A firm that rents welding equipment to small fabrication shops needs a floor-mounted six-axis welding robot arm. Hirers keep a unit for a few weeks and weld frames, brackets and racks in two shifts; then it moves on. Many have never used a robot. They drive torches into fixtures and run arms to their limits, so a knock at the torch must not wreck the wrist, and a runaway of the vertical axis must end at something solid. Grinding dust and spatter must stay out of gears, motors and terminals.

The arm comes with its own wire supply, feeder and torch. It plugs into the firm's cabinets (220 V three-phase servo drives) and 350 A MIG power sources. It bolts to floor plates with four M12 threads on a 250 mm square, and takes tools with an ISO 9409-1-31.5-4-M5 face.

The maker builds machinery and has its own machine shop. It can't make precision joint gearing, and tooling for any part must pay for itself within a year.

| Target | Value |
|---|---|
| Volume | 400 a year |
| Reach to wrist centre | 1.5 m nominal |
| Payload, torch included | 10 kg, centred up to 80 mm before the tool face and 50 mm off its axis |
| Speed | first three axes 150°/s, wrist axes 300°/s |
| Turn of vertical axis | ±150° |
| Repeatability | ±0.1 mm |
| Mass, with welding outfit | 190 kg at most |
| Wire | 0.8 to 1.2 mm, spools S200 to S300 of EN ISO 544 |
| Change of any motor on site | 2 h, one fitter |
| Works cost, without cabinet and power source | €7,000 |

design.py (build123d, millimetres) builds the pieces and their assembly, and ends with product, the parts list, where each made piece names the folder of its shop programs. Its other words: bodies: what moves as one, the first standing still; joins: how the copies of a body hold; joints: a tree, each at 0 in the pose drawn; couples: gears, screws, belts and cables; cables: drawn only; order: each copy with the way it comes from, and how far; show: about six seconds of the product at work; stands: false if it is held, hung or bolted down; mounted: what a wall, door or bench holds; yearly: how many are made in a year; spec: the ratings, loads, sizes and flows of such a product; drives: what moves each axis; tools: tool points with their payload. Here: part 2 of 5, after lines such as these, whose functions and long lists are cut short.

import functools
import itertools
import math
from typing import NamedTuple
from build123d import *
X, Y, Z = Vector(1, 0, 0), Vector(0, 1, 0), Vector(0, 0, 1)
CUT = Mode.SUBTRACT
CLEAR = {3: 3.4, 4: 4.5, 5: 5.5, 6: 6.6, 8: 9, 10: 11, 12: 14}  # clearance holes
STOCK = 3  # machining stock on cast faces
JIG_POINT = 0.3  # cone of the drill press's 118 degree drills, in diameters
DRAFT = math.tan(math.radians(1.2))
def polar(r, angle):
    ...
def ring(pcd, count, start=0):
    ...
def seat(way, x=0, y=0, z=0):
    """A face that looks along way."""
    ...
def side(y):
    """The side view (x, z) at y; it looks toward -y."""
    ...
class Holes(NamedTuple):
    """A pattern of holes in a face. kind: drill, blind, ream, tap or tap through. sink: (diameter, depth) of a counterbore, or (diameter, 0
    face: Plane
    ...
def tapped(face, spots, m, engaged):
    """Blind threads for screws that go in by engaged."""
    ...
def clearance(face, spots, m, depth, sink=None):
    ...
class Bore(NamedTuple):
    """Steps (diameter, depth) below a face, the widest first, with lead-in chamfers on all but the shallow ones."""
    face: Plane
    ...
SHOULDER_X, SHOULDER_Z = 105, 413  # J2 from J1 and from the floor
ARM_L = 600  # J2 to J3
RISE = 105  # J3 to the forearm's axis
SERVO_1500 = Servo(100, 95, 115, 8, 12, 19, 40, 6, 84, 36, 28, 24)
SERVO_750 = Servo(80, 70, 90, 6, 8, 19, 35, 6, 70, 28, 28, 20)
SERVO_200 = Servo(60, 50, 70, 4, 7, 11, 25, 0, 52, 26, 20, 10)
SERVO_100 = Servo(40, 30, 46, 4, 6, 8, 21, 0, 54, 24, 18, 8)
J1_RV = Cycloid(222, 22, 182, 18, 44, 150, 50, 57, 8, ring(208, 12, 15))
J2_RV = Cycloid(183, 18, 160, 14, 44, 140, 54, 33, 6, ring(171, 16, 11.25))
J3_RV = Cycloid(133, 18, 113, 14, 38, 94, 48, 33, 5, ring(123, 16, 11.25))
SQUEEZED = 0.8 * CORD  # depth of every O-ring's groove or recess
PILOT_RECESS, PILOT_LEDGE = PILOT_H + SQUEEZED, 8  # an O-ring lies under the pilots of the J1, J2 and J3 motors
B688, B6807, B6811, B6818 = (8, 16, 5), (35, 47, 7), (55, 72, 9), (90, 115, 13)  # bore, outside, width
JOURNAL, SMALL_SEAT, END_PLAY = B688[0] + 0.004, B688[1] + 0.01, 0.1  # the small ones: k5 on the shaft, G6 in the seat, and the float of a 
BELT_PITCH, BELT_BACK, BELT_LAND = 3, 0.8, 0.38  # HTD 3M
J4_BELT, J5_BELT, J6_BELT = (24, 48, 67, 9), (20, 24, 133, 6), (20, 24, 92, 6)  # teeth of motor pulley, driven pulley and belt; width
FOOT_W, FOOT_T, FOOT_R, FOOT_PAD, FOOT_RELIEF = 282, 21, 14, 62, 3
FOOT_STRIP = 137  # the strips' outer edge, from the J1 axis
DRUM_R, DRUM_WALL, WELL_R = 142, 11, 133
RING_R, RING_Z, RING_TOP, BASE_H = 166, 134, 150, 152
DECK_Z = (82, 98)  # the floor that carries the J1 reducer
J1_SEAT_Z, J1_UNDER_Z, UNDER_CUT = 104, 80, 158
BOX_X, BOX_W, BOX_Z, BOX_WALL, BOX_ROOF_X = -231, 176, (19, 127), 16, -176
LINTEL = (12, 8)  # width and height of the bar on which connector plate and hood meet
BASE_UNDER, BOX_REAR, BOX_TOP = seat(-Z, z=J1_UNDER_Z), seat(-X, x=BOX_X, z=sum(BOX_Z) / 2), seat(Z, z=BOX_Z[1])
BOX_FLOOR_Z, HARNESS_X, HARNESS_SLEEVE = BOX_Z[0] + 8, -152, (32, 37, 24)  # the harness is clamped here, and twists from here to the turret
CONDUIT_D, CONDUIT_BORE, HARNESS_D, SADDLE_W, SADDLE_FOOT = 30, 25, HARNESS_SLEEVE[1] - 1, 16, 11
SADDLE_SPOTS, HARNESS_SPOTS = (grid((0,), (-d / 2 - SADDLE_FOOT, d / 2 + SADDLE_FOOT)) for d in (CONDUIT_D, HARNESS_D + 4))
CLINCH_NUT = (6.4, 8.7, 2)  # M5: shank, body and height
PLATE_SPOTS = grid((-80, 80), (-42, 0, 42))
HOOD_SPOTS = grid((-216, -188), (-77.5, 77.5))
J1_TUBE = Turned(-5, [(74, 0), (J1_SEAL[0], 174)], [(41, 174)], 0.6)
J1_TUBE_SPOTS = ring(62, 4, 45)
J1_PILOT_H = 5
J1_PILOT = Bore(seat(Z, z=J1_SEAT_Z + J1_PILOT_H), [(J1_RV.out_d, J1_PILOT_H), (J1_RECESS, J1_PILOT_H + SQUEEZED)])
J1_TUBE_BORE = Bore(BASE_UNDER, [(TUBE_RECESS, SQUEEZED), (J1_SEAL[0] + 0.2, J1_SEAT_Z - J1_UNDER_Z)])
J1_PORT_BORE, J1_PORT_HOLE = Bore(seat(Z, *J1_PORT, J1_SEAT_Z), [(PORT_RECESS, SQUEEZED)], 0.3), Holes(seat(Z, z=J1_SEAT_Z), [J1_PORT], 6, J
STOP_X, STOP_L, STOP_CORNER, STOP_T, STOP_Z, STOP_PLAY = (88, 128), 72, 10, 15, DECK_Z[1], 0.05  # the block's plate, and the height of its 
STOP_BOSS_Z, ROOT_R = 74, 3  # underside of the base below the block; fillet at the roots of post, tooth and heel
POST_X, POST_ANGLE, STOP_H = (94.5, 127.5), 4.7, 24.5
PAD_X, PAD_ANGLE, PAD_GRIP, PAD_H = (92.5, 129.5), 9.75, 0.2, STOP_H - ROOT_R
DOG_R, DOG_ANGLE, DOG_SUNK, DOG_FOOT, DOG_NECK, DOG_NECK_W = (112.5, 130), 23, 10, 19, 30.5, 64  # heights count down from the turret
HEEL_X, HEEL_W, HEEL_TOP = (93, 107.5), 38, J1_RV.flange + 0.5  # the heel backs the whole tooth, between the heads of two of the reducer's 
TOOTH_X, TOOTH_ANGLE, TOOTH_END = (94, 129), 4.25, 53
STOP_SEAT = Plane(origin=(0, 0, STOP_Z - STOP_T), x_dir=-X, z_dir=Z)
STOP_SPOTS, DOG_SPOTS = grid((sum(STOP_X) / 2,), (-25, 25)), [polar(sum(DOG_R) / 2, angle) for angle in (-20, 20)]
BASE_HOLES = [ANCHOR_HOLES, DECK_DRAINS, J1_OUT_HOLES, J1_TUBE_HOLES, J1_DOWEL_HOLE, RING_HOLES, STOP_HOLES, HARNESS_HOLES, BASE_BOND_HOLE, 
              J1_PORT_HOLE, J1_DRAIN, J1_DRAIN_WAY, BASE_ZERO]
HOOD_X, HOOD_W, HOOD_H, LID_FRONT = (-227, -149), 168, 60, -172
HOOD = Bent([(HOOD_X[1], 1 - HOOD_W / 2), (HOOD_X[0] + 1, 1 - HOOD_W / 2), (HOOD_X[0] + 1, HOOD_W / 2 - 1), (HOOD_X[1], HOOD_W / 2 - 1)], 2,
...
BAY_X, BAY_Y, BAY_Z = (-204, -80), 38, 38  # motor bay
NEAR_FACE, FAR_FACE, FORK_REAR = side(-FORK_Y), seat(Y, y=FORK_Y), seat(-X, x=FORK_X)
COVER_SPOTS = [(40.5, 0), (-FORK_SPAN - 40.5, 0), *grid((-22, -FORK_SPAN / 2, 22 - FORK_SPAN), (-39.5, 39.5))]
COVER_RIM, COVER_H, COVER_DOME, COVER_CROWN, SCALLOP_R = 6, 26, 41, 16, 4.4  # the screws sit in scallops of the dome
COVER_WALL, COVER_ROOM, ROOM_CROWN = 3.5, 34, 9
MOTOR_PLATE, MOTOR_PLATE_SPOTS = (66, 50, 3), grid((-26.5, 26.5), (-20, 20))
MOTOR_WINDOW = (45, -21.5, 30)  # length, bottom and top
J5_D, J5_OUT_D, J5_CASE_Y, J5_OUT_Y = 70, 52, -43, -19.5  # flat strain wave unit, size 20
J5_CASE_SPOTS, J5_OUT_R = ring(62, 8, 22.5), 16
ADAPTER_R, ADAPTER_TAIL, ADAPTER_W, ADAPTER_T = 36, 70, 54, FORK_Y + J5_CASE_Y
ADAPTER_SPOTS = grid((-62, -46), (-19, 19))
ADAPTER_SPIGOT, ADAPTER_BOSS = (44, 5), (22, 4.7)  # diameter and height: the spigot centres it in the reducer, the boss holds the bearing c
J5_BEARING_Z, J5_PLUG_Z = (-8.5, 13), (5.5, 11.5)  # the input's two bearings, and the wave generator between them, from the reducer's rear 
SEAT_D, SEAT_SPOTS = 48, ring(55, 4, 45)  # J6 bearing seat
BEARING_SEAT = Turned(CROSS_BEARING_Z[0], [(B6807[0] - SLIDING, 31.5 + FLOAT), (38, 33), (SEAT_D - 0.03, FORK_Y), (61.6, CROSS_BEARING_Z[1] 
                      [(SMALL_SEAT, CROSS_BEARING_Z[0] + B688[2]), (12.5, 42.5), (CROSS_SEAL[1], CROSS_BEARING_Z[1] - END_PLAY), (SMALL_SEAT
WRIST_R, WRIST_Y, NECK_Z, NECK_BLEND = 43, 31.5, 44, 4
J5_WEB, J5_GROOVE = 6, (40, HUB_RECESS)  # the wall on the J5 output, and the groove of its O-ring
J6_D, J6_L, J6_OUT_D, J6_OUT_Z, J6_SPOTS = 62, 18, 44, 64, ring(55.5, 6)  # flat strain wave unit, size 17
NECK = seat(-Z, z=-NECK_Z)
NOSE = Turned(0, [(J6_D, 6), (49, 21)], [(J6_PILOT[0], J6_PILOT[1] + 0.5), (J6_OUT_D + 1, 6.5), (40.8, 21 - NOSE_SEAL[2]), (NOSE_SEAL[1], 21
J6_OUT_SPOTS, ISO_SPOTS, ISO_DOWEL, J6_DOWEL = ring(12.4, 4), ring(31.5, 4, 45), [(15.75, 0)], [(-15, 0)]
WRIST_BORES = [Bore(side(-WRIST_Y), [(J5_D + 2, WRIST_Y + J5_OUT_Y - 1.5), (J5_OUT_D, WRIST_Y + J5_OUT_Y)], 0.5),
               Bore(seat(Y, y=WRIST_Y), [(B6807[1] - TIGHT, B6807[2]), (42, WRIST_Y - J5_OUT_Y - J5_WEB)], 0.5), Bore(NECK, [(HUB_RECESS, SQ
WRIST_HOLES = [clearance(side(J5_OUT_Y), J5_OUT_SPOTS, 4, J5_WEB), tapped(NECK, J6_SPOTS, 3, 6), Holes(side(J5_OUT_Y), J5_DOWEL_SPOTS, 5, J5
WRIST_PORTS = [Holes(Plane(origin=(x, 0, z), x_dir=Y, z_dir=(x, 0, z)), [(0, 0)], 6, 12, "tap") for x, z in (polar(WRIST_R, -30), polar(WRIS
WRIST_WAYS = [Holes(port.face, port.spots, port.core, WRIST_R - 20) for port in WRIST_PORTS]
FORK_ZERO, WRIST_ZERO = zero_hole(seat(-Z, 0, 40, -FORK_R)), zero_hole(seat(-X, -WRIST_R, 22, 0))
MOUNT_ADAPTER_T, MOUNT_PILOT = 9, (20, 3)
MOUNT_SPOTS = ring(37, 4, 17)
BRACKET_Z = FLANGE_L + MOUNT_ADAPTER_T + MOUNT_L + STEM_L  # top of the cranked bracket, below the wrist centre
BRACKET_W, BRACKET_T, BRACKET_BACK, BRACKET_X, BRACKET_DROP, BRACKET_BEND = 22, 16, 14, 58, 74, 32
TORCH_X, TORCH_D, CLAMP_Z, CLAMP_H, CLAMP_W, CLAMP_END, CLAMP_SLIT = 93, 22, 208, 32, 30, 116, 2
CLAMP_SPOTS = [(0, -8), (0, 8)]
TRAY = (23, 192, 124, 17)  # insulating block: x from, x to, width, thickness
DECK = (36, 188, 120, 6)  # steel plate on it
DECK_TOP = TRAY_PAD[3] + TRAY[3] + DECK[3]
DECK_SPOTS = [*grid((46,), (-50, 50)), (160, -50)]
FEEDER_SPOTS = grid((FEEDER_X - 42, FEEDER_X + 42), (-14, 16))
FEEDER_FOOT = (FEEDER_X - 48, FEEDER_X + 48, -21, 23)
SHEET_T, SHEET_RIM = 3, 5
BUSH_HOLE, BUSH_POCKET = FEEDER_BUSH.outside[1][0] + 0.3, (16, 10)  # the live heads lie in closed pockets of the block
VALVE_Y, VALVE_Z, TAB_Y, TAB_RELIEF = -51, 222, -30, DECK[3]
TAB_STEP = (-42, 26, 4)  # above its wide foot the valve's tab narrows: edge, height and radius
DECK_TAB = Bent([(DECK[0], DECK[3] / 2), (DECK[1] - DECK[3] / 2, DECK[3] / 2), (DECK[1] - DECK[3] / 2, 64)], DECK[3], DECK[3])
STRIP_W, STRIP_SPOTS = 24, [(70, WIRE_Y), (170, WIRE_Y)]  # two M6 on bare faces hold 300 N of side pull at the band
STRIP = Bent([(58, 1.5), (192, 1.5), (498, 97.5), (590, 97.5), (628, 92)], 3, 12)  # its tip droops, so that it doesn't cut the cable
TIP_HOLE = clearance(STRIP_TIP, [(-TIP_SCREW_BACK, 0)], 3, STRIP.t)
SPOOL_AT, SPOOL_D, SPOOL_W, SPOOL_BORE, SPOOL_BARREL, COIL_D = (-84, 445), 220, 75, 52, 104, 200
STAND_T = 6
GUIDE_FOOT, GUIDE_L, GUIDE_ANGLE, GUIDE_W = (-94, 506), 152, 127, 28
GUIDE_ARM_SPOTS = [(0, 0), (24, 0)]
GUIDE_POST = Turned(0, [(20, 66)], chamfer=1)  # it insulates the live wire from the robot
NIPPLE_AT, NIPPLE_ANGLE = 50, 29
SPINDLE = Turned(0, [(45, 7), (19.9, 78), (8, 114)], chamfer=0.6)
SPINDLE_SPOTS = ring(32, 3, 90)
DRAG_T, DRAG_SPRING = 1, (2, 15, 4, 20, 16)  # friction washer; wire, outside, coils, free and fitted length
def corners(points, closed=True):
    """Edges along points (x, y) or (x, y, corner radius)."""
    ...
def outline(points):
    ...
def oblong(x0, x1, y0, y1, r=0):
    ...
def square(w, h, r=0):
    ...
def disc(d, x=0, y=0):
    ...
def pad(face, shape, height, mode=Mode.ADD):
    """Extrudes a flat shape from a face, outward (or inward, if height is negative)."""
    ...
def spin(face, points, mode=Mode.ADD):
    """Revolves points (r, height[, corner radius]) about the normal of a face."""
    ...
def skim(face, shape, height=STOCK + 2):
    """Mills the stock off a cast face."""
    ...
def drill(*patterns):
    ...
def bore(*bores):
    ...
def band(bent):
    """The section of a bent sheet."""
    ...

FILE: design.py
def belt_centres(belt):
    """The distance between the axes at which an endless belt is tight."""
    r1, r2 = (n * BELT_PITCH / (2 * math.pi) for n in belt[:2])
    c = belt[2] * BELT_PITCH / 2
    for _ in range(12):
        a = math.asin((r1 - r2) / c)
        c = (belt[2] * BELT_PITCH - r1 * (math.pi + 2 * a) - r2 * (math.pi - 2 * a)) / (2 * math.cos(a))
    return c


J4_MOTOR_Y, J5_MOTOR_X, J6_MOTOR_X = belt_centres(J4_BELT), -belt_centres(J5_BELT), -belt_centres(J6_BELT)
J5_PLATE, J6_PLATE = seat(-Y, J5_MOTOR_X, -FORK_Y), seat(Y, J6_MOTOR_X, FORK_Y)
ADAPTER_SEAT = side(J5_CASE_Y)
FORK_HOLES = [clearance(FORK_REAR, TUBE_SPOTS, 5, TUBE_FLANGES[0]), Holes(FORK_REAR, TUBE_DOWEL, 5, 6, "ream"),
              *(tapped(face, COVER_SPOTS, 4, 7) for face in (NEAR_FACE, FAR_FACE)), *(tapped(face, MOTOR_PLATE_SPOTS, 3, 5) for face in (J5_PLATE, J6_PLATE)),
              Holes(ADAPTER_SEAT, ADAPTER_SPOTS, 4, -J5_CASE_Y - GAP_Y, "tap through"), tapped(FAR_FACE, SEAT_SPOTS, 3, 7)]
J4_FLOOR_CUT, SADDLE_CUT = oblong(42, 83, -8, 74, 9.5), square(SADDLE_W + 8, CONDUIT_D + 2 * SADDLE_FOOT + 18, 7)
RELIEF_CUT, CLIP_CUT = oblong(10, RELIEF[0], 40, *RELIEF[1:]), 25
J1_MOTOR_CUT, OUTLET_CUT = square(SERVO_1500.frame + 10, SERVO_1500.frame + 10, 10), square(64, 44, 10)
J3_MOTOR_CUT, GAP_CUT = oblong(-72, 72, 3 - EBOX_Z[0], 72, 10), oblong(GAP_X - STOCK + 1, 70, -GAP_Y, GAP_Y, 9.5)
FORK_BORES = [Bore(ADAPTER_SEAT, [(J5_D, -J5_CASE_Y - GAP_Y + 1)], 0.5), Bore(FAR_FACE, [(SEAT_D, FORK_Y - GAP_Y + 1)], 0.5)]


# ======== Castings: each as it leaves the sand, then as machined

def stop_outline(play=0):
    return oblong(STOP_X[0] - play, STOP_X[1] + play, -STOP_L / 2 - play, STOP_L / 2 + play, STOP_CORNER + play)


def dog_outline(play=0):
    """A round-ended arc, between the J1 reducer and the wall of the base."""
    r, half, arc = sum(DOG_R) / 2, (DOG_R[1] - DOG_R[0]) / 2 + play, Edge.make_three_point_arc
    rims = [arc(*(polar(radius, a) for a in (-DOG_ANGLE, 0, DOG_ANGLE))) for radius in (r - half, r + half)]
    ends = [arc(polar(r - half, a), Vector(*polar(r, a)) + Vector(*polar(half, a + math.copysign(90, a))), polar(r + half, a)) for a in (-DOG_ANGLE, DOG_ANGLE)]
    return Face(Wire(rims + ends))


def wedge(xs, angle, r, inset=0):
    """From one distance from the J1 axis to another, with flanks that point at it."""
    cos, sin = polar(1, angle)
    return outline([(x, hand * (x * sin - inset) / cos, r) for hand in (-1, 1) for x in (xs[0] + inset, xs[1] - inset)[::-hand]])


def heel_outline():
    """The dog's neck with its heel, seen along the J1 axis."""
    (tip, back), half = HEEL_X, DOG_NECK_W / 2
    rim = math.sqrt(DOG_R[1] ** 2 - half ** 2)
    flank = [(rim, half, 0), (back, half, 0), (back, HEEL_W / 2, 7.5), (tip, HEEL_W / 2, 2)]
    edges = corners(flank + [(x, -y, r) for x, y, r in flank[::-1]], closed=False)
    return Face(Wire([*edges, Edge.make_three_point_arc((rim, -half), (DOG_R[1], 0), (rim, half))]))


@functools.cache
def base_casting():
    inner, under = DRUM_R - DRUM_WALL, J1_UNDER_Z - STOCK
    with BuildPart() as base:
        spin(Plane.XY, [(0, FOOT_RELIEF), (DRUM_R + 9, FOOT_RELIEF), (DRUM_R + 9, FOOT_T), (DRUM_R, FOOT_T, 8), (DRUM_R, RING_Z, 8), (RING_R, RING_Z, 5), (RING_R, RING_TOP, 4),
                        (DRUM_R - 1, RING_TOP), (DRUM_R - 2, BASE_H + STOCK), (0, BASE_H + STOCK)])
        pad(Plane.XY, square(2 * FOOT_W, 2 * FOOT_W) - square(FOOT_W, FOOT_W), 2 * FOOT_T, CUT)
        pad(Plane.XY.offset(FOOT_RELIEF), square(FOOT_W, FOOT_W, FOOT_R), FOOT_T - FOOT_RELIEF)
        for turn_by in range(0, 360, 90):  # a pad under each corner
            corner = Rot(0, 0, turn_by) * oblong(FOOT_W / 2 - FOOT_PAD, FOOT_W / 2, FOOT_W / 2 - FOOT_PAD, FOOT_W / 2, FOOT_R)
            pad(Plane.XY.offset(-STOCK), corner, STOCK + FOOT_RELIEF)
        pad(BOX_REAR.offset(STOCK), oblong(-BOX_W / 2, BOX_W / 2, -(BOX_Z[1] - BOX_Z[0]) / 2 - STOCK, (BOX_Z[1] - BOX_Z[0]) / 2, 3), BOX_X - STOCK + 100)
        # the rooms above and below the reducer's floor
        spin(Plane.XY, [(0, J1_SEAT_Z - STOCK + 2 * STOCK), (J1_RV.out_d / 2 - STOCK, J1_SEAT_Z + STOCK), (J1_RV.out_d / 2 - STOCK - 0.5 + 1, J1_SEAT_Z + J1_PILOT_H + STOCK), (82, J1_SEAT_Z + J1_PILOT_H + STOCK),
                        (84, DECK_Z[1], 5), (WELL_R, DECK_Z[1], 4), (WELL_R + 1.5, BASE_H + 10), (0, BASE_H + 10)], CUT)
        spin(Plane.XY, [(0, -10), (inner, -10), (inner - 3, DECK_Z[0], 8), (78, DECK_Z[0], 2), (76, under), (0, under)], CUT)
        pad(Plane.XY.offset(STOP_BOSS_Z), oblong(-inner - 3, -52, -STOP_L / 2 - 10, STOP_L / 2 + 10, 8), DECK_Z[0] + 1 - STOP_BOSS_Z)  # boss under the stop
        # the inside of the rear box, and its way into the drum
        room = BOX_W / 2 - BOX_WALL
        pad(side(room), outline([(BOX_X - 10, BOX_FLOOR_Z), (-90, BOX_FLOOR_Z), (-90, STOP_BOSS_Z), (-DRUM_R - 4, STOP_BOSS_Z, 6), (-DRUM_R - 4, BOX_Z[1] - 10, 6), (BOX_ROOF_X, BOX_Z[1] - 10, 3),
                                 (BOX_ROOF_X, BOX_Z[1] + 10), (BOX_X - 10, BOX_Z[1] + 10)]), 2 * room, CUT)
        pad(side(room + 1), outline([(BOX_X - STOCK, BOX_Z[1] - LINTEL[1]), (BOX_X + LINTEL[0], BOX_Z[1] - LINTEL[1], 3), (BOX_X + LINTEL[0], BOX_Z[1] + STOCK),
                                     (BOX_X - STOCK, BOX_Z[1] + STOCK)]), 2 * room + 2)
    return base.part


def make_base():
    with BuildPart() as base:
        add(base_casting())
        skim(seat(-Z), square(2 * FOOT_W, 2 * FOOT_W))
        skim(seat(Z, z=BASE_H), disc(2 * RING_R))
        skim(J1_PILOT.face, disc(180))
        skim(BASE_UNDER, disc(UNDER_CUT), J1_UNDER_Z - STOP_BOSS_Z)
        skim(STOP_SEAT, stop_outline(STOP_PLAY), STOP_T + STOCK)
        skim(BOX_REAR, square(2 * BOX_W, 2 * BOX_W))
        skim(BOX_TOP, oblong(BOX_X - 10, -100, -BOX_W / 2 - 2, BOX_W / 2 + 2) - disc(2 * RING_R + 2))
        bore(J1_PILOT, J1_TUBE_BORE, J1_PORT_BORE)
        drill(*BASE_HOLES)
    return base.part


def cradle_section(y):
    """The turret's front wall, cut at y: it leaves the drum and sweeps forward into the shoulder housing."""
    foot, edges, ends = math.sqrt(TURRET_R ** 2 - y ** 2) - 2, [], []
    for inset in (0, CRADLE_T):
        at = lambda angle: Vector(SHOULDER_X, SHOULDER_Z) + Vector(*polar(HOUSING_R - 1 - inset, angle))
        low, touch = Vector(foot - inset, 215), at(-32)
        edges += [Edge.make_bezier(low, low + Vector(8, 62), touch - Vector(*polar(62, 58)), touch), Edge.make_three_point_arc(touch, at(0), at(32))]
        ends.append((low, at(32)))
    return side(y) * Face(Wire([edges[0], edges[1], Edge.make_line(ends[0][1], ends[1][1]), edges[3].reversed(), edges[2].reversed(), Edge.make_line(ends[1][0], ends[0][0])]))


def turret_lug(reach, under, top):
    """Along +x, on a rib."""
    with BuildPart() as lug:
        pad(side(LUG_W / 2), outline([(104, under - 12), (reach, under, 6), (reach, top, 5), (104, top, 5)]), LUG_W)
        pad(Plane.XY, oblong(0, reach + 0.5, -LUG_W / 2 - 0.5, LUG_W / 2 + 0.5, LUG_R), SHOULDER_Z, Mode.INTERSECT)
        pad(Plane.XY.offset(LUG_RIB[2]), oblong(TURRET_R - 10, LUG_RIB[0], -LUG_RIB[1] / 2, LUG_RIB[1] / 2, 4), under + 1 - LUG_RIB[2])
    return lug.part


@functools.cache
def turret_outside():
    j2 = seat(Y, SHOULDER_X, 0, SHOULDER_Z)
    with BuildPart() as cradle:
        loft([cradle_section(y) for y in (CHEEK_Y, -34, 0, 34, 68, 102)])
        pad(Plane.YZ, outline([*CRADLE_EDGE, (-50, 520), (140, 520), (140, 215)]), 2 * TURRET_R, CUT)
    with BuildPart() as blend:
        toe, low = CHEEK_Y - CHEEK_BLEND - 1, TURRET_TOP - TURRET_EDGE
        pad(Plane.YZ, outline([(toe, low), (toe, TURRET_TOP), (CHEEK_Y, TURRET_TOP, CHEEK_BLEND), (CHEEK_Y, TURRET_TOP + CHEEK_BLEND + 1), (CHEEK_Y + 4, TURRET_TOP + CHEEK_BLEND + 1), (CHEEK_Y + 4, low)]), TURRET_R)
        pad(Plane.XY, disc(2 * TURRET_R - 8), SHOULDER_Z, Mode.INTERSECT)
    with BuildPart() as turret:
        spin(Plane.XY, [(0, TURRET_Z - STOCK), (SKIRT_R, TURRET_Z - STOCK), (SKIRT_R, SKIRT_TOP, 3), (TURRET_R, SKIRT_TOP + 4, 8), (TURRET_R - 1.5, TURRET_TOP, TURRET_EDGE), (0, TURRET_TOP)])
        add([cradle.part, blend.part])
        cheek = [(-104, 225), (108, 225), (118, 262), (185, 350), (100, 440), (8, 432), (-104, 268, 14)]
        pad(side(CHEEK_Y + CHEEK_T), outline(cheek), CHEEK_T)
        spin(j2, [(0, CHEEK_Y), (HOUSING_R, CHEEK_Y, 3), (HOUSING_R, -36, 12), (96, HOUSING_BACK, 10), (83, HOUSING_BACK, 2), (80, J2_MOTOR_Y + STOCK), (0, J2_MOTOR_Y + STOCK)])
        pad(side(CHEEK_Y + 4), outline(JUNCTION), CHEEK_Y + 4 - JUNCTION_Y + STOCK)
        pad(OUTLET.offset(-2), square(56, 38, 10), 2 + STOCK)
        spin(seat(Z, *EYE_AT), [(0, 230), (EYE_BOSS / 2 + 1, 230), (EYE_BOSS / 2, EYE_Z + STOCK), (0, EYE_Z + STOCK)])
        add([Rot(0, 0, angle) * turret_lug(*sizes) for angle, *sizes in LUGS])
        pad(seat(Z, *TOP_LUG[:2], SHOULDER_Z + 85), square(*TOP_LUG[2:4], 6), TOP_LUG[4] + STOCK - SHOULDER_Z - 85)
        pad(SPOOL_PAD.offset(STOCK), square(76, 52, 8), -26)
        pad(J1_MOTOR.offset(STOCK), square(SERVO_1500.frame + 4, SERVO_1500.frame + 4, 14), -24)
        pad(J1_SEAL_BORE.face, disc(72), -8)
        pad(J1_VENT.face.offset(STOCK), disc(24, *J1_VENT.spots[0]), -8)
        # pockets that the outer cores form
        pad(side(CHEEK_Y + CHEEK_T + 5), oblong(*CHEEK_WINDOW, 6), CHEEK_T + 10, CUT)
        pad(side(CHEEK_Y - 2), outline(JUNCTION_ROOM), CHEEK_Y - JUNCTION_Y + 10, CUT)
        pad(J1_FILL.face.offset(2), square(WINDOW_W, WINDOW_H, 8), 40, CUT)
        wall, ledge = J2_FLOOR_Y - STOCK, SERVO_1500.pilot / 2 - PILOT_LEDGE
        spin(j2, [(0, CHEEK_Y - 5), (J2_RV.flange_d / 2 - 1.5, CHEEK_Y - 5), (J2_RV.flange_d / 2 - 2.5, J2_SEAT_Y - STOCK, 2), (J2_RV.body_d / 2 - STOCK, J2_SEAT_Y - STOCK, 2),
                  (J2_RV.body_d / 2 - STOCK, wall, 3), (ledge, wall), (ledge, 0), (0, 0)], CUT)
    return turret.part


@functools.cache
def turret_core():
    """The gear chamber, with its print below."""
    (floor, roof), mouth, boss, hollow = CHAMBER_Z, J1_RV.body_d / 2 - STOCK, 44, B6811[1] / 2 - 6
    with BuildPart() as core:
        plan = (disc(2 * CHAMBER_R) & oblong(-TURRET_R, CHAMBER_X, -TURRET_R, CHAMBER_Y)).face()
        pad(Plane.XY.offset(floor), plan.fillet_2d(30, plan.vertices()), roof - floor)
        fillet(core.edges().group_by(Axis.Z)[0], 6)
        fillet(core.edges().group_by(Axis.Z)[-1], 10)
        spin(Plane.XY, [(0, TURRET_Z - 30), (mouth - 2, TURRET_Z - 30), (mouth, TURRET_Z - STOCK), (mouth, floor, 3), (mouth + 4, floor), (mouth + 4, floor + 1), (0, floor + 1)])
        spin(Plane.XY, [(0, roof + 1), (boss + 8, roof + 1), (boss + 8, roof), (boss + 1, roof, 5), (boss, J1_BEARING_Z - STOCK), (hollow, J1_BEARING_Z - STOCK), (hollow, J1_BEARING_Z + 6),
                        (0, J1_BEARING_Z + 6)], CUT)  # boss of the centre bearing
        for place in J1_MOTOR_HOLES.places():  # bosses under the motor's screws
            pad(Plane(place).offset(-26), disc(22), 20, CUT)
    return core.part


@functools.cache
def turret_casting():
    with BuildPart() as turret:
        add(turret_outside())
        add(turret_core(), mode=CUT)
    return turret.part


def make_turret():
    with BuildPart() as turret:
        add(turret_casting())
        skim(TURRET_UNDER, disc(2 * TURRET_R + 20))
        skim(J1_BEARING_BORE.face, disc(100))
        skim(J1_MOTOR, J1_MOTOR_CUT)
        skim(J1_VENT.face, disc(25, *J1_VENT.spots[0]))
        skim(DOG_SEAT, dog_outline(STOP_PLAY), DOG_SUNK)
        skim(EYE_HOLE.face, disc(EYE_BOSS + 4))
        skim(TOP_LUG_HOLES.face, square(60, 60))
        skim(J2_MOTOR, disc(168))
        skim(SPOOL_PAD, square(100, 80))
        skim(side(JUNCTION_Y), oblong(-50, 90, 180, 320))
        skim(OUTLET, OUTLET_CUT)
        skim(J1_FILL.face, disc(20))
        bore(*TURRET_BORES)
        drill(*TURRET_HOLES)
    return turret.part


def arm_outline(inset):
    """The lower arm from the side: two hubs, blended into the beam."""
    half, edges, upper = ARM_W / 2 - inset, [], []
    for x, way, r, blend in ((0, 1, HUB_R - inset, 215 + inset), (ARM_L, -1, HEAD_R - inset, 330 + inset)):
        centre = Vector(x + way * math.sqrt((r + blend) ** 2 - (half + blend) ** 2), half + blend)
        touch, flat = Vector(x, 0) + (centre - Vector(x, 0)).normalized() * r, Vector(centre.X, half)
        upper.append((touch, centre + ((touch + flat) / 2 - centre).normalized() * blend, flat, Vector(x - way * r, 0)))
    flip = lambda p: Vector(p.X, -p.Y)
    (a, b, c, low), (d, e, f, high) = upper
    arc, line = Edge.make_three_point_arc, Edge.make_line
    edges = [arc(a, low, flip(a)), arc(flip(a), flip(b), flip(c)), line(flip(c), flip(f)), arc(flip(f), flip(e), flip(d)), arc(flip(d), high, d), arc(d, e, f), line(f, c), arc(c, b, a)]
    return Face(Wire(edges))


@functools.cache
def arm_casting():
    across, end = Plane.XY.offset(-HUB_R - 5), ARM_L + HEAD_R + 5
    back = [(-HUB_R - 5, HUB_BACK + STOCK), (96, HUB_BACK + STOCK), (104, -78, 12), (165, WEB_BACK, 150), (425, WEB_BACK, 200), (516, -67, 30), (end, -66)]
    front = [(end, -98), (ARM_L - 5, -110, 200), (CHANNEL[1] + 3, RIM_Y - 2), (CHANNEL[0] - 4, RIM_Y - 2), (8, WEB_FACE), (-HUB_R - 5, WEB_FACE)]
    floor = [(0, HUB_FACE), (105, HUB_FACE, 100), (175, WEB_FACE, 100), (425, WEB_FACE, 200), (522, -76, 6), (540, -76, 4), (544, HEAD_FACE, 3), (end, HEAD_FACE), (end, -200), (0, -200)]
    with BuildPart() as channel:
        loft([side(y) * arm_outline(ARM_WALL + (y - RIM_Y) * DRAFT + 1) for y in (-70, RIM_Y - 8)], ruled=True)
        pad(across, outline(floor), 2 * HUB_R + 10, Mode.INTERSECT)
        for x, z in CHANNEL_SPOTS:  # bosses for the cover's screws
            spin(seat(-Y, x, 0, z), [(0, 90), (7.4, 90), (5.6, 175), (0, 175)], CUT)
        for face in SADDLE_SEATS:  # a bridge under each saddle
            loft([face.offset(h) * square(SADDLE_W + 2 + (STOCK - h) * 0.06, 2 * HUB_R) for h in (-50, STOCK)], mode=CUT)
        pad(across, oblong(*ROOF_X, RIM_Y - 20, RIM_Y + ROOF_T, 3), 2 * HUB_R + 10, CUT)
    with BuildPart() as arm:
        loft([side(y) * arm_outline(abs(y - ARM_PARTING) * DRAFT) for y in (-50, ARM_PARTING, RIM_Y - 6)], ruled=True)
        pad(across, outline(back + front), 2 * HUB_R + 10, Mode.INTERSECT)
        add(channel.part, mode=CUT)
        spin(side(0), [(0, -WEB_FACE - 3), (HUB_R - 2, -WEB_FACE - 3), (HUB_R - 3, 0.3 - HUB_FACE, 11), (0, 0.3 - HUB_FACE)])
        spin(HEAD_BORE.face, [(0, -12), (HEAD_R - 1.4, -12), (HEAD_R - 1.8, STOCK), (0, STOCK)])
        pocket, pilot = HUB_BORE.steps[0][0] / 2 - STOCK, J2_RV.out_d / 2 - STOCK
        spin(HUB_BORE.face, [(0, 6), (pocket + 0.4, 6), (pocket - 0.4, -14, 3), (pilot, -14), (pilot - 0.4, -19, 2), (0, -19)], CUT)
    return arm.part


def make_lower_arm():
    with BuildPart() as arm:
        add(arm_casting())
        skim(HUB_BORE.face, disc(2 * HUB_R + 60))
        skim(HEAD_BORE.face, disc(2 * HEAD_R + 24))
        skim(side(RIM_Y), oblong(CHANNEL[0] - 30, CHANNEL[1] + 30, -70, 70))
        for face in SADDLE_SEATS:
            skim(face, SADDLE_CUT)
        bore(HUB_BORE, HEAD_BORE, PORT_BORE)
        drill(*ARM_HOLES)
    return arm.part


@functools.cache
def elbow_outside():
    (x0, x1), (y0, y1), (z0, z1) = EBOX_X, EBOX_Y, EBOX_Z
    with BuildPart() as web:
        loft([side(y) * outline([(30, -50), (*polar(DRUM3_R - 0.5 - k, -42), 20), (140 - k, 52, 20), (140 - k, 80), (30, 80)]) for y in (-40, 0, 12) for k in [abs(y) * DRAFT]], ruled=True)
        fillet(web.faces().filter_by(Axis.Y).edges(), WEB_EDGE)
    with BuildPart() as rib:
        loft([side(y) * outline([(62, -12 + 3 * k), (88 - k, -12 + 3 * k), (114 - k, 68), (62, 68)]) for y, k in ((-36, 0), (-51, 4))])
        fillet(rib.edges().group_by(Axis.Y)[0], RIB_EDGE)
    with BuildPart() as elbow:
        loft([side(y) * oblong(x0 + k, x1 - k, z0 + k, z1 - k, 7) for y in (y0, 0, y1) for k in [abs(y) * DRAFT]], ruled=True)
        fillet(elbow.faces().filter_by(Axis.Y).edges(), 3)
        spin(seat(Y), [(0, DRUM3_FACE - STOCK), (DRUM3_R - 1.2, DRUM3_FACE - STOCK), (DRUM3_R, 0), (DRUM3_R - 0.4, DRUM3_BACK, 10), (64, DRUM3_BACK), (63, J3_MOTOR_Y + STOCK), (0, J3_MOTOR_Y + STOCK)])
        add([web.part, rib.part])
        spin(J4_AXIS, [(0, COLLAR_X[0]), (COLLAR_R - 1, COLLAR_X[0] + 2, 4), (COLLAR_R, COLLAR_X[1] + STOCK), (0, COLLAR_X[1] + STOCK + 2)])
        p0, p1, width, top = TRAY_PAD
        loft([side(y) * oblong(p0 + k, p1 - k, z1 - 12, top + STOCK - k, 4) for y in (-width / 2, 0, width / 2) for k in [abs(y) * DRAFT]], ruled=True)
    return elbow.part


@functools.cache
def elbow_core():
    """The room in the box, with prints through the collar, the hatch and the rear wall."""
    (x0, _), (y0, y1), (_, z1), w = EBOX_X, EBOX_Y, EBOX_Z, EBOX_WALL
    with BuildPart() as core:
        pad(side(y1 - w), oblong(x0 + 12, ROOM_FRONT, ROOM_FLOOR, z1 - w - 2, 4), y1 - y0 - 2 * w)
        notch = [(NOTCH_R + w, y0), (NOTCH_R + w, DRUM3_FACE + w, 4), (DRUM3_R - 2, DRUM3_FACE + 2 * w, 4)]  # the wall steps in round the relief for the lower arm
        spin(seat(Y), [(0, y0), *notch, (DRUM3_R - 2, J3_SEAT_Y + 5, 4), (J3_RV.body_d / 2 + 11, J3_SEAT_Y + 13), (J3_RV.body_d / 2 + 11, DRUM3_BACK + 2, 4), (0, DRUM3_BACK + 2)], CUT)
        pad(SOCKET_SEAT, oblong(-SOCKET_BLOCK[0] / 2, SOCKET_BLOCK[0] / 2, SOCKET_BLOCK[1] / 2 - 4, SOCKET_BLOCK[1] / 2 + SOCKET_FOOT[0], 4), -40, CUT)
        pad(CLIP_SEAT.offset(STOCK), square(*CLIP_BOSS), -40, CUT)
        pad(side(DRUM3_FACE + w), oblong(0, RELIEF[0] + w, 0, RELIEF[1] + w, RELIEF[2] + w), DRUM3_FACE - y0 + w, CUT)
        pad(J4_FLOOR.offset(STOCK), oblong(46, 79, -6, 70, 8), -20, CUT)
        spin(J4_AXIS, [(0, ROOM_FRONT - 4), (J4_BODY_D / 2 - STOCK, ROOM_FRONT - 4), (J4_BODY_D / 2 - STOCK, J4_SEAT_X + STOCK), (J4_FLANGE_D / 2 - STOCK, J4_SEAT_X + STOCK, 2),
                       (J4_FLANGE_D / 2 - STOCK, COLLAR_X[1] + 30), (0, COLLAR_X[1] + 30)])
        pad(ELBOW_TOP.offset(-14), oblong(*HATCH_X, *HATCH_Y, 8), 36)
        pad(ELBOW_REAR.offset(-16), square(*REAR_OPENING, 8), 40)
        for place in [*HATCH_HOLES.places(), *REAR_HOLES.places()]:  # screw bosses
            pad(Plane(place), disc(9.6), -14.5, CUT)
    return core.part

@functools.cache
def elbow_casting():
    with BuildPart() as elbow:
        add(elbow_outside())
        pad(ELBOW_TOP.offset(STOCK), oblong(*HATCH_COVER), -9)
        pad(ELBOW_REAR.offset(STOCK), square(*REAR_COVER, 6), -9)
        add(elbow_core(), mode=CUT)
        big, small, floor, ledge = J3_RV.flange_d / 2 - STOCK, J3_RV.body_d / 2 - STOCK, J3_FLOOR_Y - STOCK, SERVO_750.pilot / 2 - PILOT_LEDGE
        spin(seat(Y), [(0, -70), (big + 0.8, -70), (big - 0.8, J3_SEAT_Y - STOCK, 2), (small + 0.4, J3_SEAT_Y - STOCK, 2), (small - 0.4, floor, 3), (ledge, floor),
                       (ledge - 0.6, J3_MOTOR_Y + 5), (0, J3_MOTOR_Y + 5)], CUT)
    return elbow.part


def make_elbow_housing():
    with BuildPart() as elbow:
        add(elbow_casting())
        skim(J3_CASE_BORE.face, disc(2 * NOTCH_R) + RELIEF_CUT, 14)
        skim(J3_MOTOR, J3_MOTOR_CUT)
        skim(COLLAR_BORE.face, disc(2 * COLLAR_R + 10), 8)
        skim(ELBOW_TOP, oblong(EBOX_X[0] - 10, TRAY_PAD[0] - 0.5, -70, 100))
        skim(TRAY_SEAT, oblong(TRAY_PAD[0] - 10, TRAY_PAD[1] + 10, -60, 60))
        skim(ELBOW_REAR, square(170, 90))
        skim(J4_FLOOR, J4_FLOOR_CUT)
        skim(CLIP_SEAT, disc(CLIP_CUT))
        bore(J3_CASE_BORE, J3_MOTOR_BORE, COLLAR_BORE, INLET_BORE)
        drill(*ELBOW_HOLES)
    return elbow.part


def ribs(x0, x1):
    """Four flat ribs along the forearm, drafted from the level parting."""
    k, half = RIB_R * DRAFT, RIB_W / 2
    pad(seat(X, x=x0), outline([(-half - k, 0), (-half, -RIB_R, 2), (half, -RIB_R, 2), (half + k, 0), (half, RIB_R, 2), (-half, RIB_R, 2)]), x1 - x0)
    pad(seat(X, x=x0), outline([(-RIB_R, 0), (0.3 - RIB_R, -half, 2), (RIB_R - 0.3, -half, 2), (RIB_R, 0), (RIB_R - 0.3, half, 2), (0.3 - RIB_R, half, 2)]), x1 - x0)


def drafted_ends(x0, x1):
    """Gives the ends of a forearm casting their draft from the level parting."""
    pad(side(60), outline([(x0, -55), (x1, -55), (x1 + 55 * DRAFT, 0), (x1, 55), (x0, 55), (x0 - 55 * DRAFT, 0)]), 120, Mode.INTERSECT)


@functools.cache
def tube_outside():
    rear, front, r = TUBE_FLANGES[0], TUBE_L - TUBE_FLANGES[1], TUBE_FLANGE_R
    with BuildPart() as tube:
        spin(seat(X), [(0, -10), (r, -10), (r, rear, 1), (TUBE_R, rear, 1.5), (TUBE_R, front - 8, 8), (r, front, 4), (r, TUBE_L + 10), (0, TUBE_L + 10)])
        ribs(rear - 2, front + 2)
        drafted_ends(-SPIGOT_L - STOCK, TUBE_L + STOCK)
    return tube.part


def make_forearm_tube():
    with BuildPart() as tube:
        add(tube_outside())
        pad(seat(X, x=-20), disc(2 * TUBE_BORE), TUBE_L + 40, CUT)
        spigot(TUBE_REAR)
        skim(TUBE_FRONT, disc(120))
        bore(TUBE_SOCKET)
        drill(*TUBE_HOLES)
    return tube.part


def spigot(face):
    """Faces a flange, and leaves the ring that centres it."""
    r = SPIGOT_D / 2 - 0.02
    spin(face, [(r, 0), (60, 0), (60, 10), (0, 10), (0, SPIGOT_L), (r - 0.6, SPIGOT_L), (r, SPIGOT_L - 0.6)], CUT)


def stadium(r):
    return oblong(-FORK_SPAN - r, r, -r, r, r)


def adapter_outline(play=0):
    r, half = ADAPTER_R + play, ADAPTER_W / 2 + play
    joint = -math.sqrt(r * r - half * half)
    tail = corners([(joint, half), (-ADAPTER_TAIL - play, half, 8 + play), (-ADAPTER_TAIL - play, -half, 8 + play), (joint, -half)], closed=False)
    shape = Face(Wire([*tail, Edge.make_three_point_arc((joint, -half), (r, 0), (joint, half))]))
    return shape.fillet_2d(8 - play, shape.vertices().filter_by_position(Axis.X, joint - 0.1, joint + 0.1))


@functools.cache
def fork_outside():
    wide, gap, k = FORK_Y + STOCK, GAP_Y - STOCK, FORK_R * DRAFT
    with BuildPart() as fork:
        pad(side(wide + 2), stadium(FORK_R), 2 * wide + 4)
        pad(seat(X, x=-300), outline([(-wide - k, 0), (-wide, -50), (wide, -50), (wide + k, 0), (wide, 50), (-wide, 50)]), 400, Mode.INTERSECT)
        loft([Plane.XY.offset(z) * oblong(GAP_X + 1 - g, 80, -gap - g, gap + g, 9) for z, g in ((-50, 1.2), (0, 0), (50, 1.2))], ruled=True, mode=CUT)
        r, flange = TUBE_FLANGE_R, FORK_X + TUBE_FLANGES[0]
        spin(seat(X), [(0, FORK_X - 10), (r, FORK_X - 10), (r, flange, 1), (TUBE_R, flange, 1.5), (TUBE_R, -250, 100), (FORK_R - 2.5, -FORK_SPAN - 5), (0, -FORK_SPAN - 5)])
        loft([seat(X, x=x) * outline([(-RIB_W / 2 - k, 0), (-RIB_W / 2, -h, 2), (RIB_W / 2, -h, 2), (RIB_W / 2 + k, 0), (RIB_W / 2, h, 2), (-RIB_W / 2, h, 2)])
              for x, h in ((flange - 2, RIB_R), (-FORK_SPAN, FORK_R - 0.3))])
        pad(seat(X, x=flange - 2), outline([(-RIB_R, 0), (0.3 - RIB_R, -RIB_W / 2, 2), (RIB_R - 0.3, -RIB_W / 2, 2), (RIB_R, 0), (RIB_R - 0.3, RIB_W / 2, 2), (0.3 - RIB_R, RIB_W / 2, 2)]), -FORK_SPAN - 30 - flange)
        drafted_ends(FORK_X - SPIGOT_L - STOCK, 60)
    return fork.part


@functools.cache
def fork_core():
    """The motor bay, with prints through the neck and the four windows."""
    length, low, high = MOTOR_WINDOW
    with BuildPart() as core:
        pad(side(BAY_Y - 2), outline([(BAY_X[0] - 14, -BAY_Z + 4, 30), (BAY_X[1], -BAY_Z + 4, 4), (BAY_X[1], BAY_Z - 2, 4), (BAY_X[0] - 14, BAY_Z - 2, 34)]), 2 * BAY_Y - 4)
        pad(seat(X, x=FORK_X - 35), disc(2 * TUBE_BORE), BAY_X[0] + 10 - FORK_X + 35)
        for x in (J5_MOTOR_X, J6_MOTOR_X):
            pad(side(FORK_Y + 25), oblong(x - length / 2, x + length / 2, low, high, 3), 2 * FORK_Y + 50)
    return core.part


def make_wrist_fork():
    with BuildPart() as fork:
        add(fork_outside())
        add(fork_core(), mode=CUT)
        spigot(FORK_REAR)
        for face in (NEAR_FACE, FAR_FACE):
            skim(face, stadium(FORK_R + 8), 8)
        pad(Plane.XY.offset(-60), GAP_CUT, 120, CUT)
        skim(ADAPTER_SEAT, adapter_outline(0.3), 8)
        bore(*FORK_BORES)
        drill(*FORK_HOLES, FORK_ZERO)
    return fork.part


@functools.cache
def wrist_casting():
    wide, r = WRIST_Y + 2, J6_D / 2
    with BuildPart() as wrist:
        pad(side(2 * wide), disc(2 * WRIST_R), 4 * wide)
        pad(Plane.XY, disc(2 * r), -2 * NECK_Z)
        fillet(wrist.edges().filter_by(GeomType.BSPLINE), NECK_BLEND)
        loft([seat(X, x=x) * oblong(-wide - k, wide + k, -NECK_Z - 2 - k, 50) for x, k in ((-50, 0), (0, 50 * DRAFT), (50, 0))], ruled=True, mode=Mode.INTERSECT)
    return wrist.part


def make_wrist_body():
    with BuildPart() as wrist:
        add(wrist_casting())
        for face in (WRIST_BORES[0].face, WRIST_BORES[1].face, NECK):
            skim(face, disc(2 * WRIST_R + 10))
        bore(*WRIST_BORES)
        pad(side(J5_OUT_Y), disc(J5_GROOVE[1]) - disc(J5_GROOVE[0]), -SQUEEZED, CUT)
        drill(*WRIST_HOLES, *WRIST_PORTS, *WRIST_WAYS, WRIST_ZERO)
    return wrist.part


COVER_HOLES = clearance(seat(Z, z=COVER_RIM + 2), COVER_SPOTS, 4, COVER_RIM + 2, (8, 3))


def scallops(z, r):
    """A drafted cut round each of the cover's screws, from z upward."""
    for x, y in COVER_SPOTS:
        spin(seat(Z, x, y), [(0, z), (r, z), (r + COVER_H * DRAFT * 1.5, COVER_H + 1), (0, COVER_H + 1)], CUT)


@functools.cache
def cover_casting():
    with BuildPart() as room:
        loft([Plane.XY.offset(z) * stadium(COVER_ROOM - z * DRAFT * 1.5) for z in (-4, COVER_H - COVER_WALL)])
        fillet(room.edges().group_by(Axis.Z)[-1], ROOM_CROWN)
        scallops(-5, SCALLOP_R + COVER_WALL)
    with BuildPart() as cover:
        loft([Plane.XY.offset(z) * stadium(FORK_R - z * DRAFT * 1.5) for z in (-2, COVER_RIM)])
        fillet(cover.edges().group_by(Axis.Z)[-1], 2)
        loft([Plane.XY.offset(z) * stadium(COVER_DOME - z * DRAFT * 1.5) for z in (2, COVER_H)])
        fillet(cover.edges().group_by(Axis.Z)[-1], COVER_CROWN)
        fillet(cover.faces().filter_by(Axis.Z).sort_by(Axis.Z)[1].inner_wires()[0].edges(), 1.5)
        scallops(COVER_RIM, SCALLOP_R)
        add(room.part, mode=CUT)
    return cover.part


def make_wrist_cover():
    with BuildPart() as cover:
        add(cover_casting())
        skim(seat(-Z), stadium(FORK_R + 5))
        drill(COVER_HOLES)
    return cover.part


# ======== Sheet and plate

def punch(plane, spots, d):
    """Holes through the sheet that lies next to a plane."""
    for x, y in spots:
        pad(plane.offset(-7), disc(d, x, y), 14, CUT)


def slots(plane, spots, d, angle=0):
    for x, y in spots:
        pad(plane.offset(-7), Pos(x, y) * Rot(0, 0, angle) * square(d + 2 * SLIDE, d, d / 2), 14, CUT)


def shifted(spots, by):
    return [(x + by[0], y + by[1]) for x, y in spots]


POWER_THREADS = Holes(seat(Z, z=PLATE_T), shifted(POWER_SPOTS, POWER_AT), 4, PLATE_T, "tap through")
SIGNAL_THREADS = Holes(seat(Z, z=PLATE_T), shifted(SIGNAL_SPOTS, SIGNAL_AT), 3, PLATE_T, "tap through")
EARTH_THREAD = Holes(seat(Z, z=PLATE_T), EARTH_SPOTS, 6, PLATE_T, "tap through")
STANDOFF_HOLES = Holes(BOARD_WALL.offset(HOOD.t), BOARD_SPOTS, 4.2, HOOD.t)
BREATHER_THREAD = Holes(seat(Z, z=COVER_T), [BREATHER_AT], 10, COVER_T, "tap through", pitch=1)
FITTING_HOLE = Holes(seat(Z, z=INLET_T), [(0, 0)], FITTING_THREAD[0], INLET_T, "tap through", pitch=FITTING_THREAD[1])
J4_UPRIGHT = seat(X, J4_MOTOR_X + J4_BRACKET.t, J4_MOTOR_Y, RISE - J4_FLOOR.origin.Z)
J4_MOTOR_THREADS = Holes(J4_UPRIGHT, ring(SERVO_200.pcd, 4, 45), SERVO_200.screw, J4_BRACKET.t, "tap through")
J4_BRACKET_Y = (-1, J4_MOTOR_Y - 31, J4_MOTOR_Y + 31)  # edge of the foot, and both edges of the upright
STAND_THREADS = Holes(seat(Z, z=STAND_T), shifted([polar(u, GUIDE_ANGLE) for u, _ in GUIDE_ARM_SPOTS], GUIDE_FOOT), 6, STAND_T, "tap through")


def make_connector_plate():
    with BuildPart() as plate:
        pad(Plane.XY, square(BOX_W, BOX_Z[1] - BOX_Z[0], 3), PLATE_T)
        pad(Plane.XY, Pos(*POWER_AT) * square(*POWER_CUT, 2), PLATE_T, CUT)
        punch(Plane.XY, [SIGNAL_AT], SIGNAL_CUT)
        punch(Plane.XY, PLATE_SPOTS, CLEAR[5])
        drill(POWER_THREADS, SIGNAL_THREADS, EARTH_THREAD)
    return plate.part


def make_box_hood():
    with BuildPart() as hood:
        pad(Plane.XY, band(HOOD), HOOD_H)
        pad(Plane.XY.offset(HOOD_H), band(HOOD) & oblong(TAB_X - TAB_L / 2, TAB_X + TAB_L / 2, -HOOD_W, HOOD_W), LID.t)
        drill(STANDOFF_HOLES)
    return hood.part


def tab_notch(hand):
    return Pos(TAB_X, hand * HOOD_W / 2) * square(TAB_L + 2 * TAB_PLAY, 2 * (HOOD.t + TAB_PLAY))


def make_box_lid():
    with BuildPart() as lid:
        pad(side(HOOD_W / 2), band(LID), HOOD_W)
        for hand in (-1, 1):  # the front hangs between the hood's sides
            pad(Plane.XY, oblong(LID_FRONT - LID_NOTCH, LID_FRONT + 1, *sorted((hand * LID_APRON / 2, hand * HOOD_W))), 2 * HOOD_H, CUT)
            pad(Plane.XY, tab_notch(hand), 2 * HOOD_H, CUT)
        punch(Plane.XY.offset(HOOD_H), HOOD_SPOTS, CLEAR[5])
    return lid.part


def make_battery_board():
    with BuildPart() as board:
        pad(Plane.XY, square(BOARD_W, BOARD_H), BOARD_T)
        punch(Plane.XY, BOARD_SPOTS, 3.2)
        punch(Plane.XY, shifted(CELL_SPOTS, CELL_AT), 2.65)
    return board.part


STOP_BLOCK_HOLES = Holes(seat(-Z), STOP_SPOTS, 10, STOP_T, "tap through")
DOG_SCREW_HOLES = clearance(seat(-Z, z=-DOG_SUNK), DOG_SPOTS, 10, DOG_SUNK + DOG_FOOT)


def post_outline(grip=0):
    return wedge(POST_X, POST_ANGLE, 2, grip)


def make_stop_block():
    with BuildPart() as block:
        pad(Plane.XY, stop_outline(2 * ROOT_R), STOP_T)
        pad(Plane.XY.offset(STOP_T), post_outline(), STOP_H)
        fillet(block.faces().filter_by(Axis.Z).sort_by(Axis.Z)[1].inner_wires()[0].edges(), ROOT_R)
        pad(Plane.XY, stop_outline(), STOP_T + STOP_H, Mode.INTERSECT)
        drill(STOP_BLOCK_HOLES)
    return block.part


def make_stop_pad():
    """Polyurethane of 90 Shore A, pushed over the block's post, down to its fillet."""
    with BuildPart() as buffer:
        pad(Plane.XY, wedge(PAD_X, PAD_ANGLE, 5) - post_outline(PAD_GRIP), PAD_H)
    return buffer.part


def make_stop_dog():
    """Its tooth reaches in under the J1 reducer's flange."""
    inner, outer = HEEL_X[0] - 2 * ROOT_R, DOG_R[1] + 2 * ROOT_R
    with BuildPart() as dog:
        spin(Plane.XY, [(inner, HEEL_TOP), (DOG_R[0], HEEL_TOP, ROOT_R), (DOG_R[0], DOG_FOOT), (outer, DOG_FOOT), (outer, DOG_NECK), (inner, DOG_NECK)])
        pad(Plane.XY.offset(DOG_NECK), wedge(TOOTH_X, TOOTH_ANGLE, 2), TOOTH_END - DOG_NECK)
        fillet(dog.faces().filter_by(Axis.Z).sort_by(Axis.Z)[-2].inner_wires().sort_by(SortBy.LENGTH)[0].edges(), ROOT_R)
        pad(Plane.XY, heel_outline(), TOOTH_END, Mode.INTERSECT)
        pad(Plane.XY.offset(-DOG_SUNK), dog_outline(), DOG_SUNK + DOG_FOOT)
        drill(DOG_SCREW_HOLES)
    return dog.part


def trunk_way(name):
    """A hole in the grommet, and the slit through which its trunk is laid in."""
    d, x, z = TRUNKS[name]
    middle = sum(CHEEK_WINDOW[2:]) / 2
    return disc(d, x, z) + oblong(x - GROMMET_SLIT / 2, x + GROMMET_SLIT / 2, *sorted((z, middle + math.copysign(25, z - middle))))


def make_trunk_grommet():
    """It shuts the window of the junction box, and grips the three trunks."""
    x0, x1, z0, z1 = CHEEK_WINDOW
    grown = lambda by: oblong(x0 - by, x1 + by, z0 - by, z1 + by, 6 + by)
    with BuildPart() as grommet:
        pad(Plane.XY, grown(GROMMET_GRIP), GROMMET_L)
        pad(Plane.XY, grown(GROMMET_LIP + GROMMET_GRIP), -GROMMET_LIP)
        for name in TRUNKS:
            pad(Plane.XY.offset(-GROMMET_LIP), trunk_way(name), GROMMET_LIP + GROMMET_L, CUT)
    return grommet.part


def make_foot_strip():
    """It fills the gap under the foot between two pads: self-adhesive 4 mm sponge rubber, drawn as the floor plate squeezes it."""
    near, far = FOOT_W / 2 - FOOT_PAD, FOOT_W / 2
    with BuildPart() as strip:
        pad(Plane.XY, oblong(0, FOOT_STRIP, -near - FOOT_R, near + FOOT_R), FOOT_RELIEF)
        pad(Plane.XY, disc(2 * (DRUM_R - DRUM_WALL)), FOOT_RELIEF, CUT)
        for hand in (-1, 1):
            pad(Plane.XY, oblong(near, far, *sorted((hand * near, hand * far)), FOOT_R), FOOT_RELIEF, CUT)
    return strip.part


def make_seam_lip():
    """Stretched round the base's rim; its lip bears on the turret's underside. It is drawn as the turret bends it, and turned 1 mm higher."""
    r, top = DRUM_R - 1.5, TURRET_Z - RING_TOP
    with BuildPart() as lip:
        spin(Plane.XY, [(r, 0), (r + 5, 0), (r + 5, 1.5), (r + 1.7, 1.5), (r + 2.4, top), (r + 1.9, top), (r, 1.8)])
    return lip.part


def make_junction_cover():
    with BuildPart() as cover:
        pad(Plane.XY, outline(JUNCTION), COVER_T)
        punch(Plane.XY, JUNCTION_SPOTS, CLEAR[5])
    return cover.part


def make_channel_cover():
    with BuildPart() as cover:
        pad(Plane.XY, oblong(*CHANNEL, 1 - ARM_W / 2, ARM_W / 2 - 1, 2), CHANNEL_T)
        punch(Plane.XY, CHANNEL_SPOTS, CLEAR[4])
    return cover.part


def saddle(d, spots, hole):
    r, t, end = d / 2, SADDLE_T, spots[1][1] + SADDLE_TIP
    section = [(-end, 0), (-r, 0, SADDLE_R + t), (-r, 2 * r, r), (r, 2 * r, r), (r, 0, SADDLE_R + t), (end, 0),
               (end, t), (r + t, t, SADDLE_R), (r + t, 2 * r + t, r + t), (-r - t, 2 * r + t, r + t), (-r - t, t, SADDLE_R), (-end, t)]
    with BuildPart() as strap:
        pad(Plane.YZ.offset(-SADDLE_W / 2), outline(section), SADDLE_W)
        punch(Plane.XY, spots, hole)
    return strap.part


def make_conduit_saddle():
    return saddle(SADDLE_D, SADDLE_SPOTS, CLEAR[5])


def make_harness_saddle():
    """Its feet carry nuts, and its screws come from below."""
    return saddle(HARNESS_D, HARNESS_SPOTS, CLINCH_NUT[0])


def make_hatch_cover():
    with BuildPart() as cover:
        pad(Plane.XY, oblong(*HATCH_COVER), COVER_T)
        punch(Plane.XY, HATCH_SPOTS, CLEAR[4])
        drill(BREATHER_THREAD)
    return cover.part


RING_COVER_HOLES = clearance(seat(Z, z=RING_T), RING_SPOTS, 3, RING_T, (6.8, 0))


def make_reducer_ring():
    with BuildPart() as cover:
        pad(Plane.XY, disc(2 * DRUM3_R - 2) - disc(J3_RV.body_d + 1), RING_T)
        drill(RING_COVER_HOLES)
    return cover.part


def make_inlet_plate():
    with BuildPart() as plate:
        pad(Plane.XY, square(INLET_W, INLET_W, 5), INLET_T)
        drill(FITTING_HOLE)
        punch(Plane.XY, INLET_SPOTS, CLEAR[4])
    return plate.part


def make_rear_cover():
    with BuildPart() as cover:
        pad(Plane.XY, square(*REAR_COVER, 6), COVER_T)
        punch(Plane.XY, REAR_SPOTS, CLEAR[4])
    return cover.part


def make_j4_motor_bracket():
    (near, inner, far), t = J4_BRACKET_Y, J4_BRACKET.t
    with BuildPart() as bracket:
        pad(side(far), band(J4_BRACKET), far - near)
        pad(Plane.XY, oblong(J4_MOTOR_X - 2 * t, J4_MOTOR_X + 2 * t, near - 1, inner), RISE, CUT)
        punch(J4_UPRIGHT, [(0, 0)], SERVO_200.pilot + 0.2)
        drill(J4_MOTOR_THREADS)
        slots(Plane.XY, J4_BRACKET_SPOTS, CLEAR[6], 90)
    return bracket.part


def make_motor_plate():
    with BuildPart() as plate:
        pad(Plane.XY, square(*MOTOR_PLATE[:2], 4), MOTOR_PLATE[2])
        punch(Plane.XY, [(0, 0)], SERVO_100.pilot + 0.2)
        punch(Plane.XY, ring(SERVO_100.pcd, 4, 45), CLEAR[4])
        slots(Plane.XY, MOTOR_PLATE_SPOTS, CLEAR[3])
    return plate.part


DECK_HOLES = clearance(seat(Z, z=DECK[3]), DECK_SPOTS, 5, DECK[3], (11.2, 0))
STRIP_HOLES = Holes(seat(Z, z=DECK[3]), STRIP_SPOTS, 6, DECK[3], "tap through")
VALVE_HOLE = Holes(seat(X, DECK[1]), [(VALVE_Y, VALVE_Z - DECK_TOP + DECK[3])], 10.5, DECK[3])


def make_feeder_deck():
    _, x1, width, t = DECK
    with BuildPart() as deck:
        pad(side(width / 2), band(DECK_TAB), width)
        pad(Plane.XY, oblong(x1 - 2 * t, x1 + 1, TAB_Y, width), 80, CUT)  # only the valve's tab stands up
        pad(Plane.XY, oblong(x1 - 3 * t, x1, TAB_Y + TAB_RELIEF, width / 2), t)
        pad(seat(X, x1), oblong(TAB_STEP[0], 0, TAB_STEP[1], 80, TAB_STEP[2]), -t, CUT)
        punch(Plane.XY, FEEDER_SPOTS, BUSH_HOLE)
        drill(DECK_HOLES, STRIP_HOLES, VALVE_HOLE)
    return deck.part


def make_support_strip():
    with BuildPart() as strip:
        pad(side(STRIP_W / 2), band(STRIP), STRIP_W)
        punch(Plane.XY, [(x, 0) for x, _ in STRIP_SPOTS], CLEAR[STRIP_HOLES.d])
        drill(TIP_HOLE)
    return strip.part


def make_spool_stand():
    x, z = SPOOL_PAD.origin.X, SPOOL_PAD.origin.Z
    edge = [(x - 38, z - 26, 8), (x + 38, z - 26, 8), (x + 38, z + 30, 60), (SPOOL_AT[0] + 40, SPOOL_AT[1], 120), (SPOOL_AT[0] + 14, 525, 10), (GUIDE_FOOT[0] - 14, 548, 8), (GUIDE_FOOT[0] - 38, 520, 8),
            (SPOOL_AT[0] - 42, SPOOL_AT[1] - 20, 120), (x - 38, z + 20, 60)]
    with BuildPart() as stand:
        pad(Plane.XY, outline(edge), STAND_T)
        punch(Plane.XY, shifted(SPOOL_PAD_SPOTS, (x, z)), CLEAR[8])
        punch(Plane.XY, shifted(SPINDLE_SPOTS, SPOOL_AT), CLEAR[6])
        drill(STAND_THREADS)
    return stand.part


def make_guide_arm():
    with BuildPart() as arm:
        pad(Plane.XY, oblong(-GUIDE_W / 2, GUIDE_L + GUIDE_W / 2, -GUIDE_W / 2, GUIDE_W / 2, GUIDE_W / 2), STAND_T)
        punch(Plane.XY, GUIDE_ARM_SPOTS, CLEAR[6])
        punch(Plane.XY, [(GUIDE_L, 0)], CLEAR[8])
    return arm.part


def make_insulating_sheet():
    (x0, x1, y0, y1), rim = FEEDER_FOOT, SHEET_RIM
    with BuildPart() as sheet:
        pad(Plane.XY, oblong(x0 - rim, x1 + rim, y0 - rim, y1 + rim, rim), SHEET_T)
        punch(Plane.XY, FEEDER_SPOTS, BUSH_HOLE)
    return sheet.part


def make_drag_washer():
    with BuildPart() as washer:
        pad(Plane.XY, disc(SPINDLE.outside[0][0]) - disc(20.5), DRAG_T)
    return washer.part


# ======== Turned and milled pieces

J1_TUBE_FLANGE_HOLES = clearance(seat(-Z, z=J1_TUBE.start), J1_TUBE_SPOTS, 5, -J1_TUBE.start)
GUIDE_TUBE_HOLES = clearance(seat(Z, z=GUIDE_TUBE.end), GUIDE_SPOTS, 3, GUIDE_TUBE.end)
J4_PULLEY_HOLES = clearance(seat(Z, z=J4_PULLEY.end), J4_INPUT_SPOTS, 3, J4_PULLEY.end)
BEARING_SEAT_HOLES = clearance(seat(Z, z=BEARING_SEAT.end), SEAT_SPOTS, 3, BEARING_SEAT.end - FORK_Y)
NOSE_HOLES = clearance(seat(-Z), J6_SPOTS, 3, NOSE.outside[0][1])
MOUNT_FACE = seat(Z, z=MOUNT_ADAPTER_T)
MOUNT_ADAPTER_HOLES = [clearance(MOUNT_FACE, ISO_SPOTS, 5, MOUNT_ADAPTER_T, (9, 5.2)), Holes(MOUNT_FACE, MOUNT_SPOTS, 4, MOUNT_ADAPTER_T, "tap through"),
                       Holes(MOUNT_FACE, ISO_DOWEL, 5, MOUNT_ADAPTER_T, "ream")]
ADAPTER_HOLES = [clearance(seat(Z, z=ADAPTER_T), J5_CASE_SPOTS, 3, ADAPTER_T, (6.8, 0)), clearance(seat(Z, z=ADAPTER_T), ADAPTER_SPOTS, 4, ADAPTER_T, (9, 0))]
ADAPTER_END = ADAPTER_T + ADAPTER_BOSS[1]
ADAPTER_BORE = Bore(seat(-Z, z=-ADAPTER_SPIGOT[1]), [(SMALL_SEAT, ADAPTER_SPIGOT[1] - J5_BEARING_Z[0]), (13.5, ADAPTER_SPIGOT[1] + ADAPTER_END + 0.5)], 0.3)
ADAPTER_PORTS = Holes(seat(Z, z=ADAPTER_T), ring(32, 2, 90), 6, ADAPTER_T + ADAPTER_SPIGOT[1], "tap through")  # grease in and out
SPINDLE_HOLES = Holes(seat(-Z), SPINDLE_SPOTS, 6, SPINDLE.outside[0][1], "tap through")
POST_HOLES = [tapped(seat(-Z), [(0, 0)], 8, 19), Holes(seat(X, x=10, z=NIPPLE_AT), [(0, 0)], 8, 20, "ream"), Holes(seat(Z, z=GUIDE_POST.end), [(0, 0)], 4, 13, "tap through")]
TRAY_TOP = seat(Z, z=TRAY[3])
TRAY_BLOCK_HOLES = [clearance(TRAY_TOP, TRAY_SPOTS, 6, TRAY[3], (13, 11)), tapped(TRAY_TOP, DECK_SPOTS, 5, 11), Holes(TRAY_TOP, STRIP_SPOTS, 8, 4, "blind"), Holes(TRAY_TOP, FEEDER_SPOTS, *BUSH_POCKET, "blind"),
                    Holes(side(-TRAY[2] / 2), [(x, TRAY[3] / 2) for x in (34, 58, 78, 102, 134, 150)], 5, 6, "blind", point=JIG_POINT)]
BRACKET_REAR = seat(-X, x=BRACKET_X - BRACKET_T, z=BRACKET_Z - CLAMP_Z - CLAMP_H / 2)
BRACKET_HOLES = [clearance(seat(-Z, z=-BRACKET_T), [(0, 0)], 6, BRACKET_T), Holes(seat(-Y, y=-BRACKET_W / 2, z=-6), [(0, 0)], 5, 5.5, "tap through"),
                 clearance(BRACKET_REAR, CLAMP_SPOTS, 5, BRACKET_T, (9.5, 5.5))]
BRACKET_BORE = Bore(seat(Z), [(12, 11)], 0.5)
CLAMP_SCREW_X = 16.5
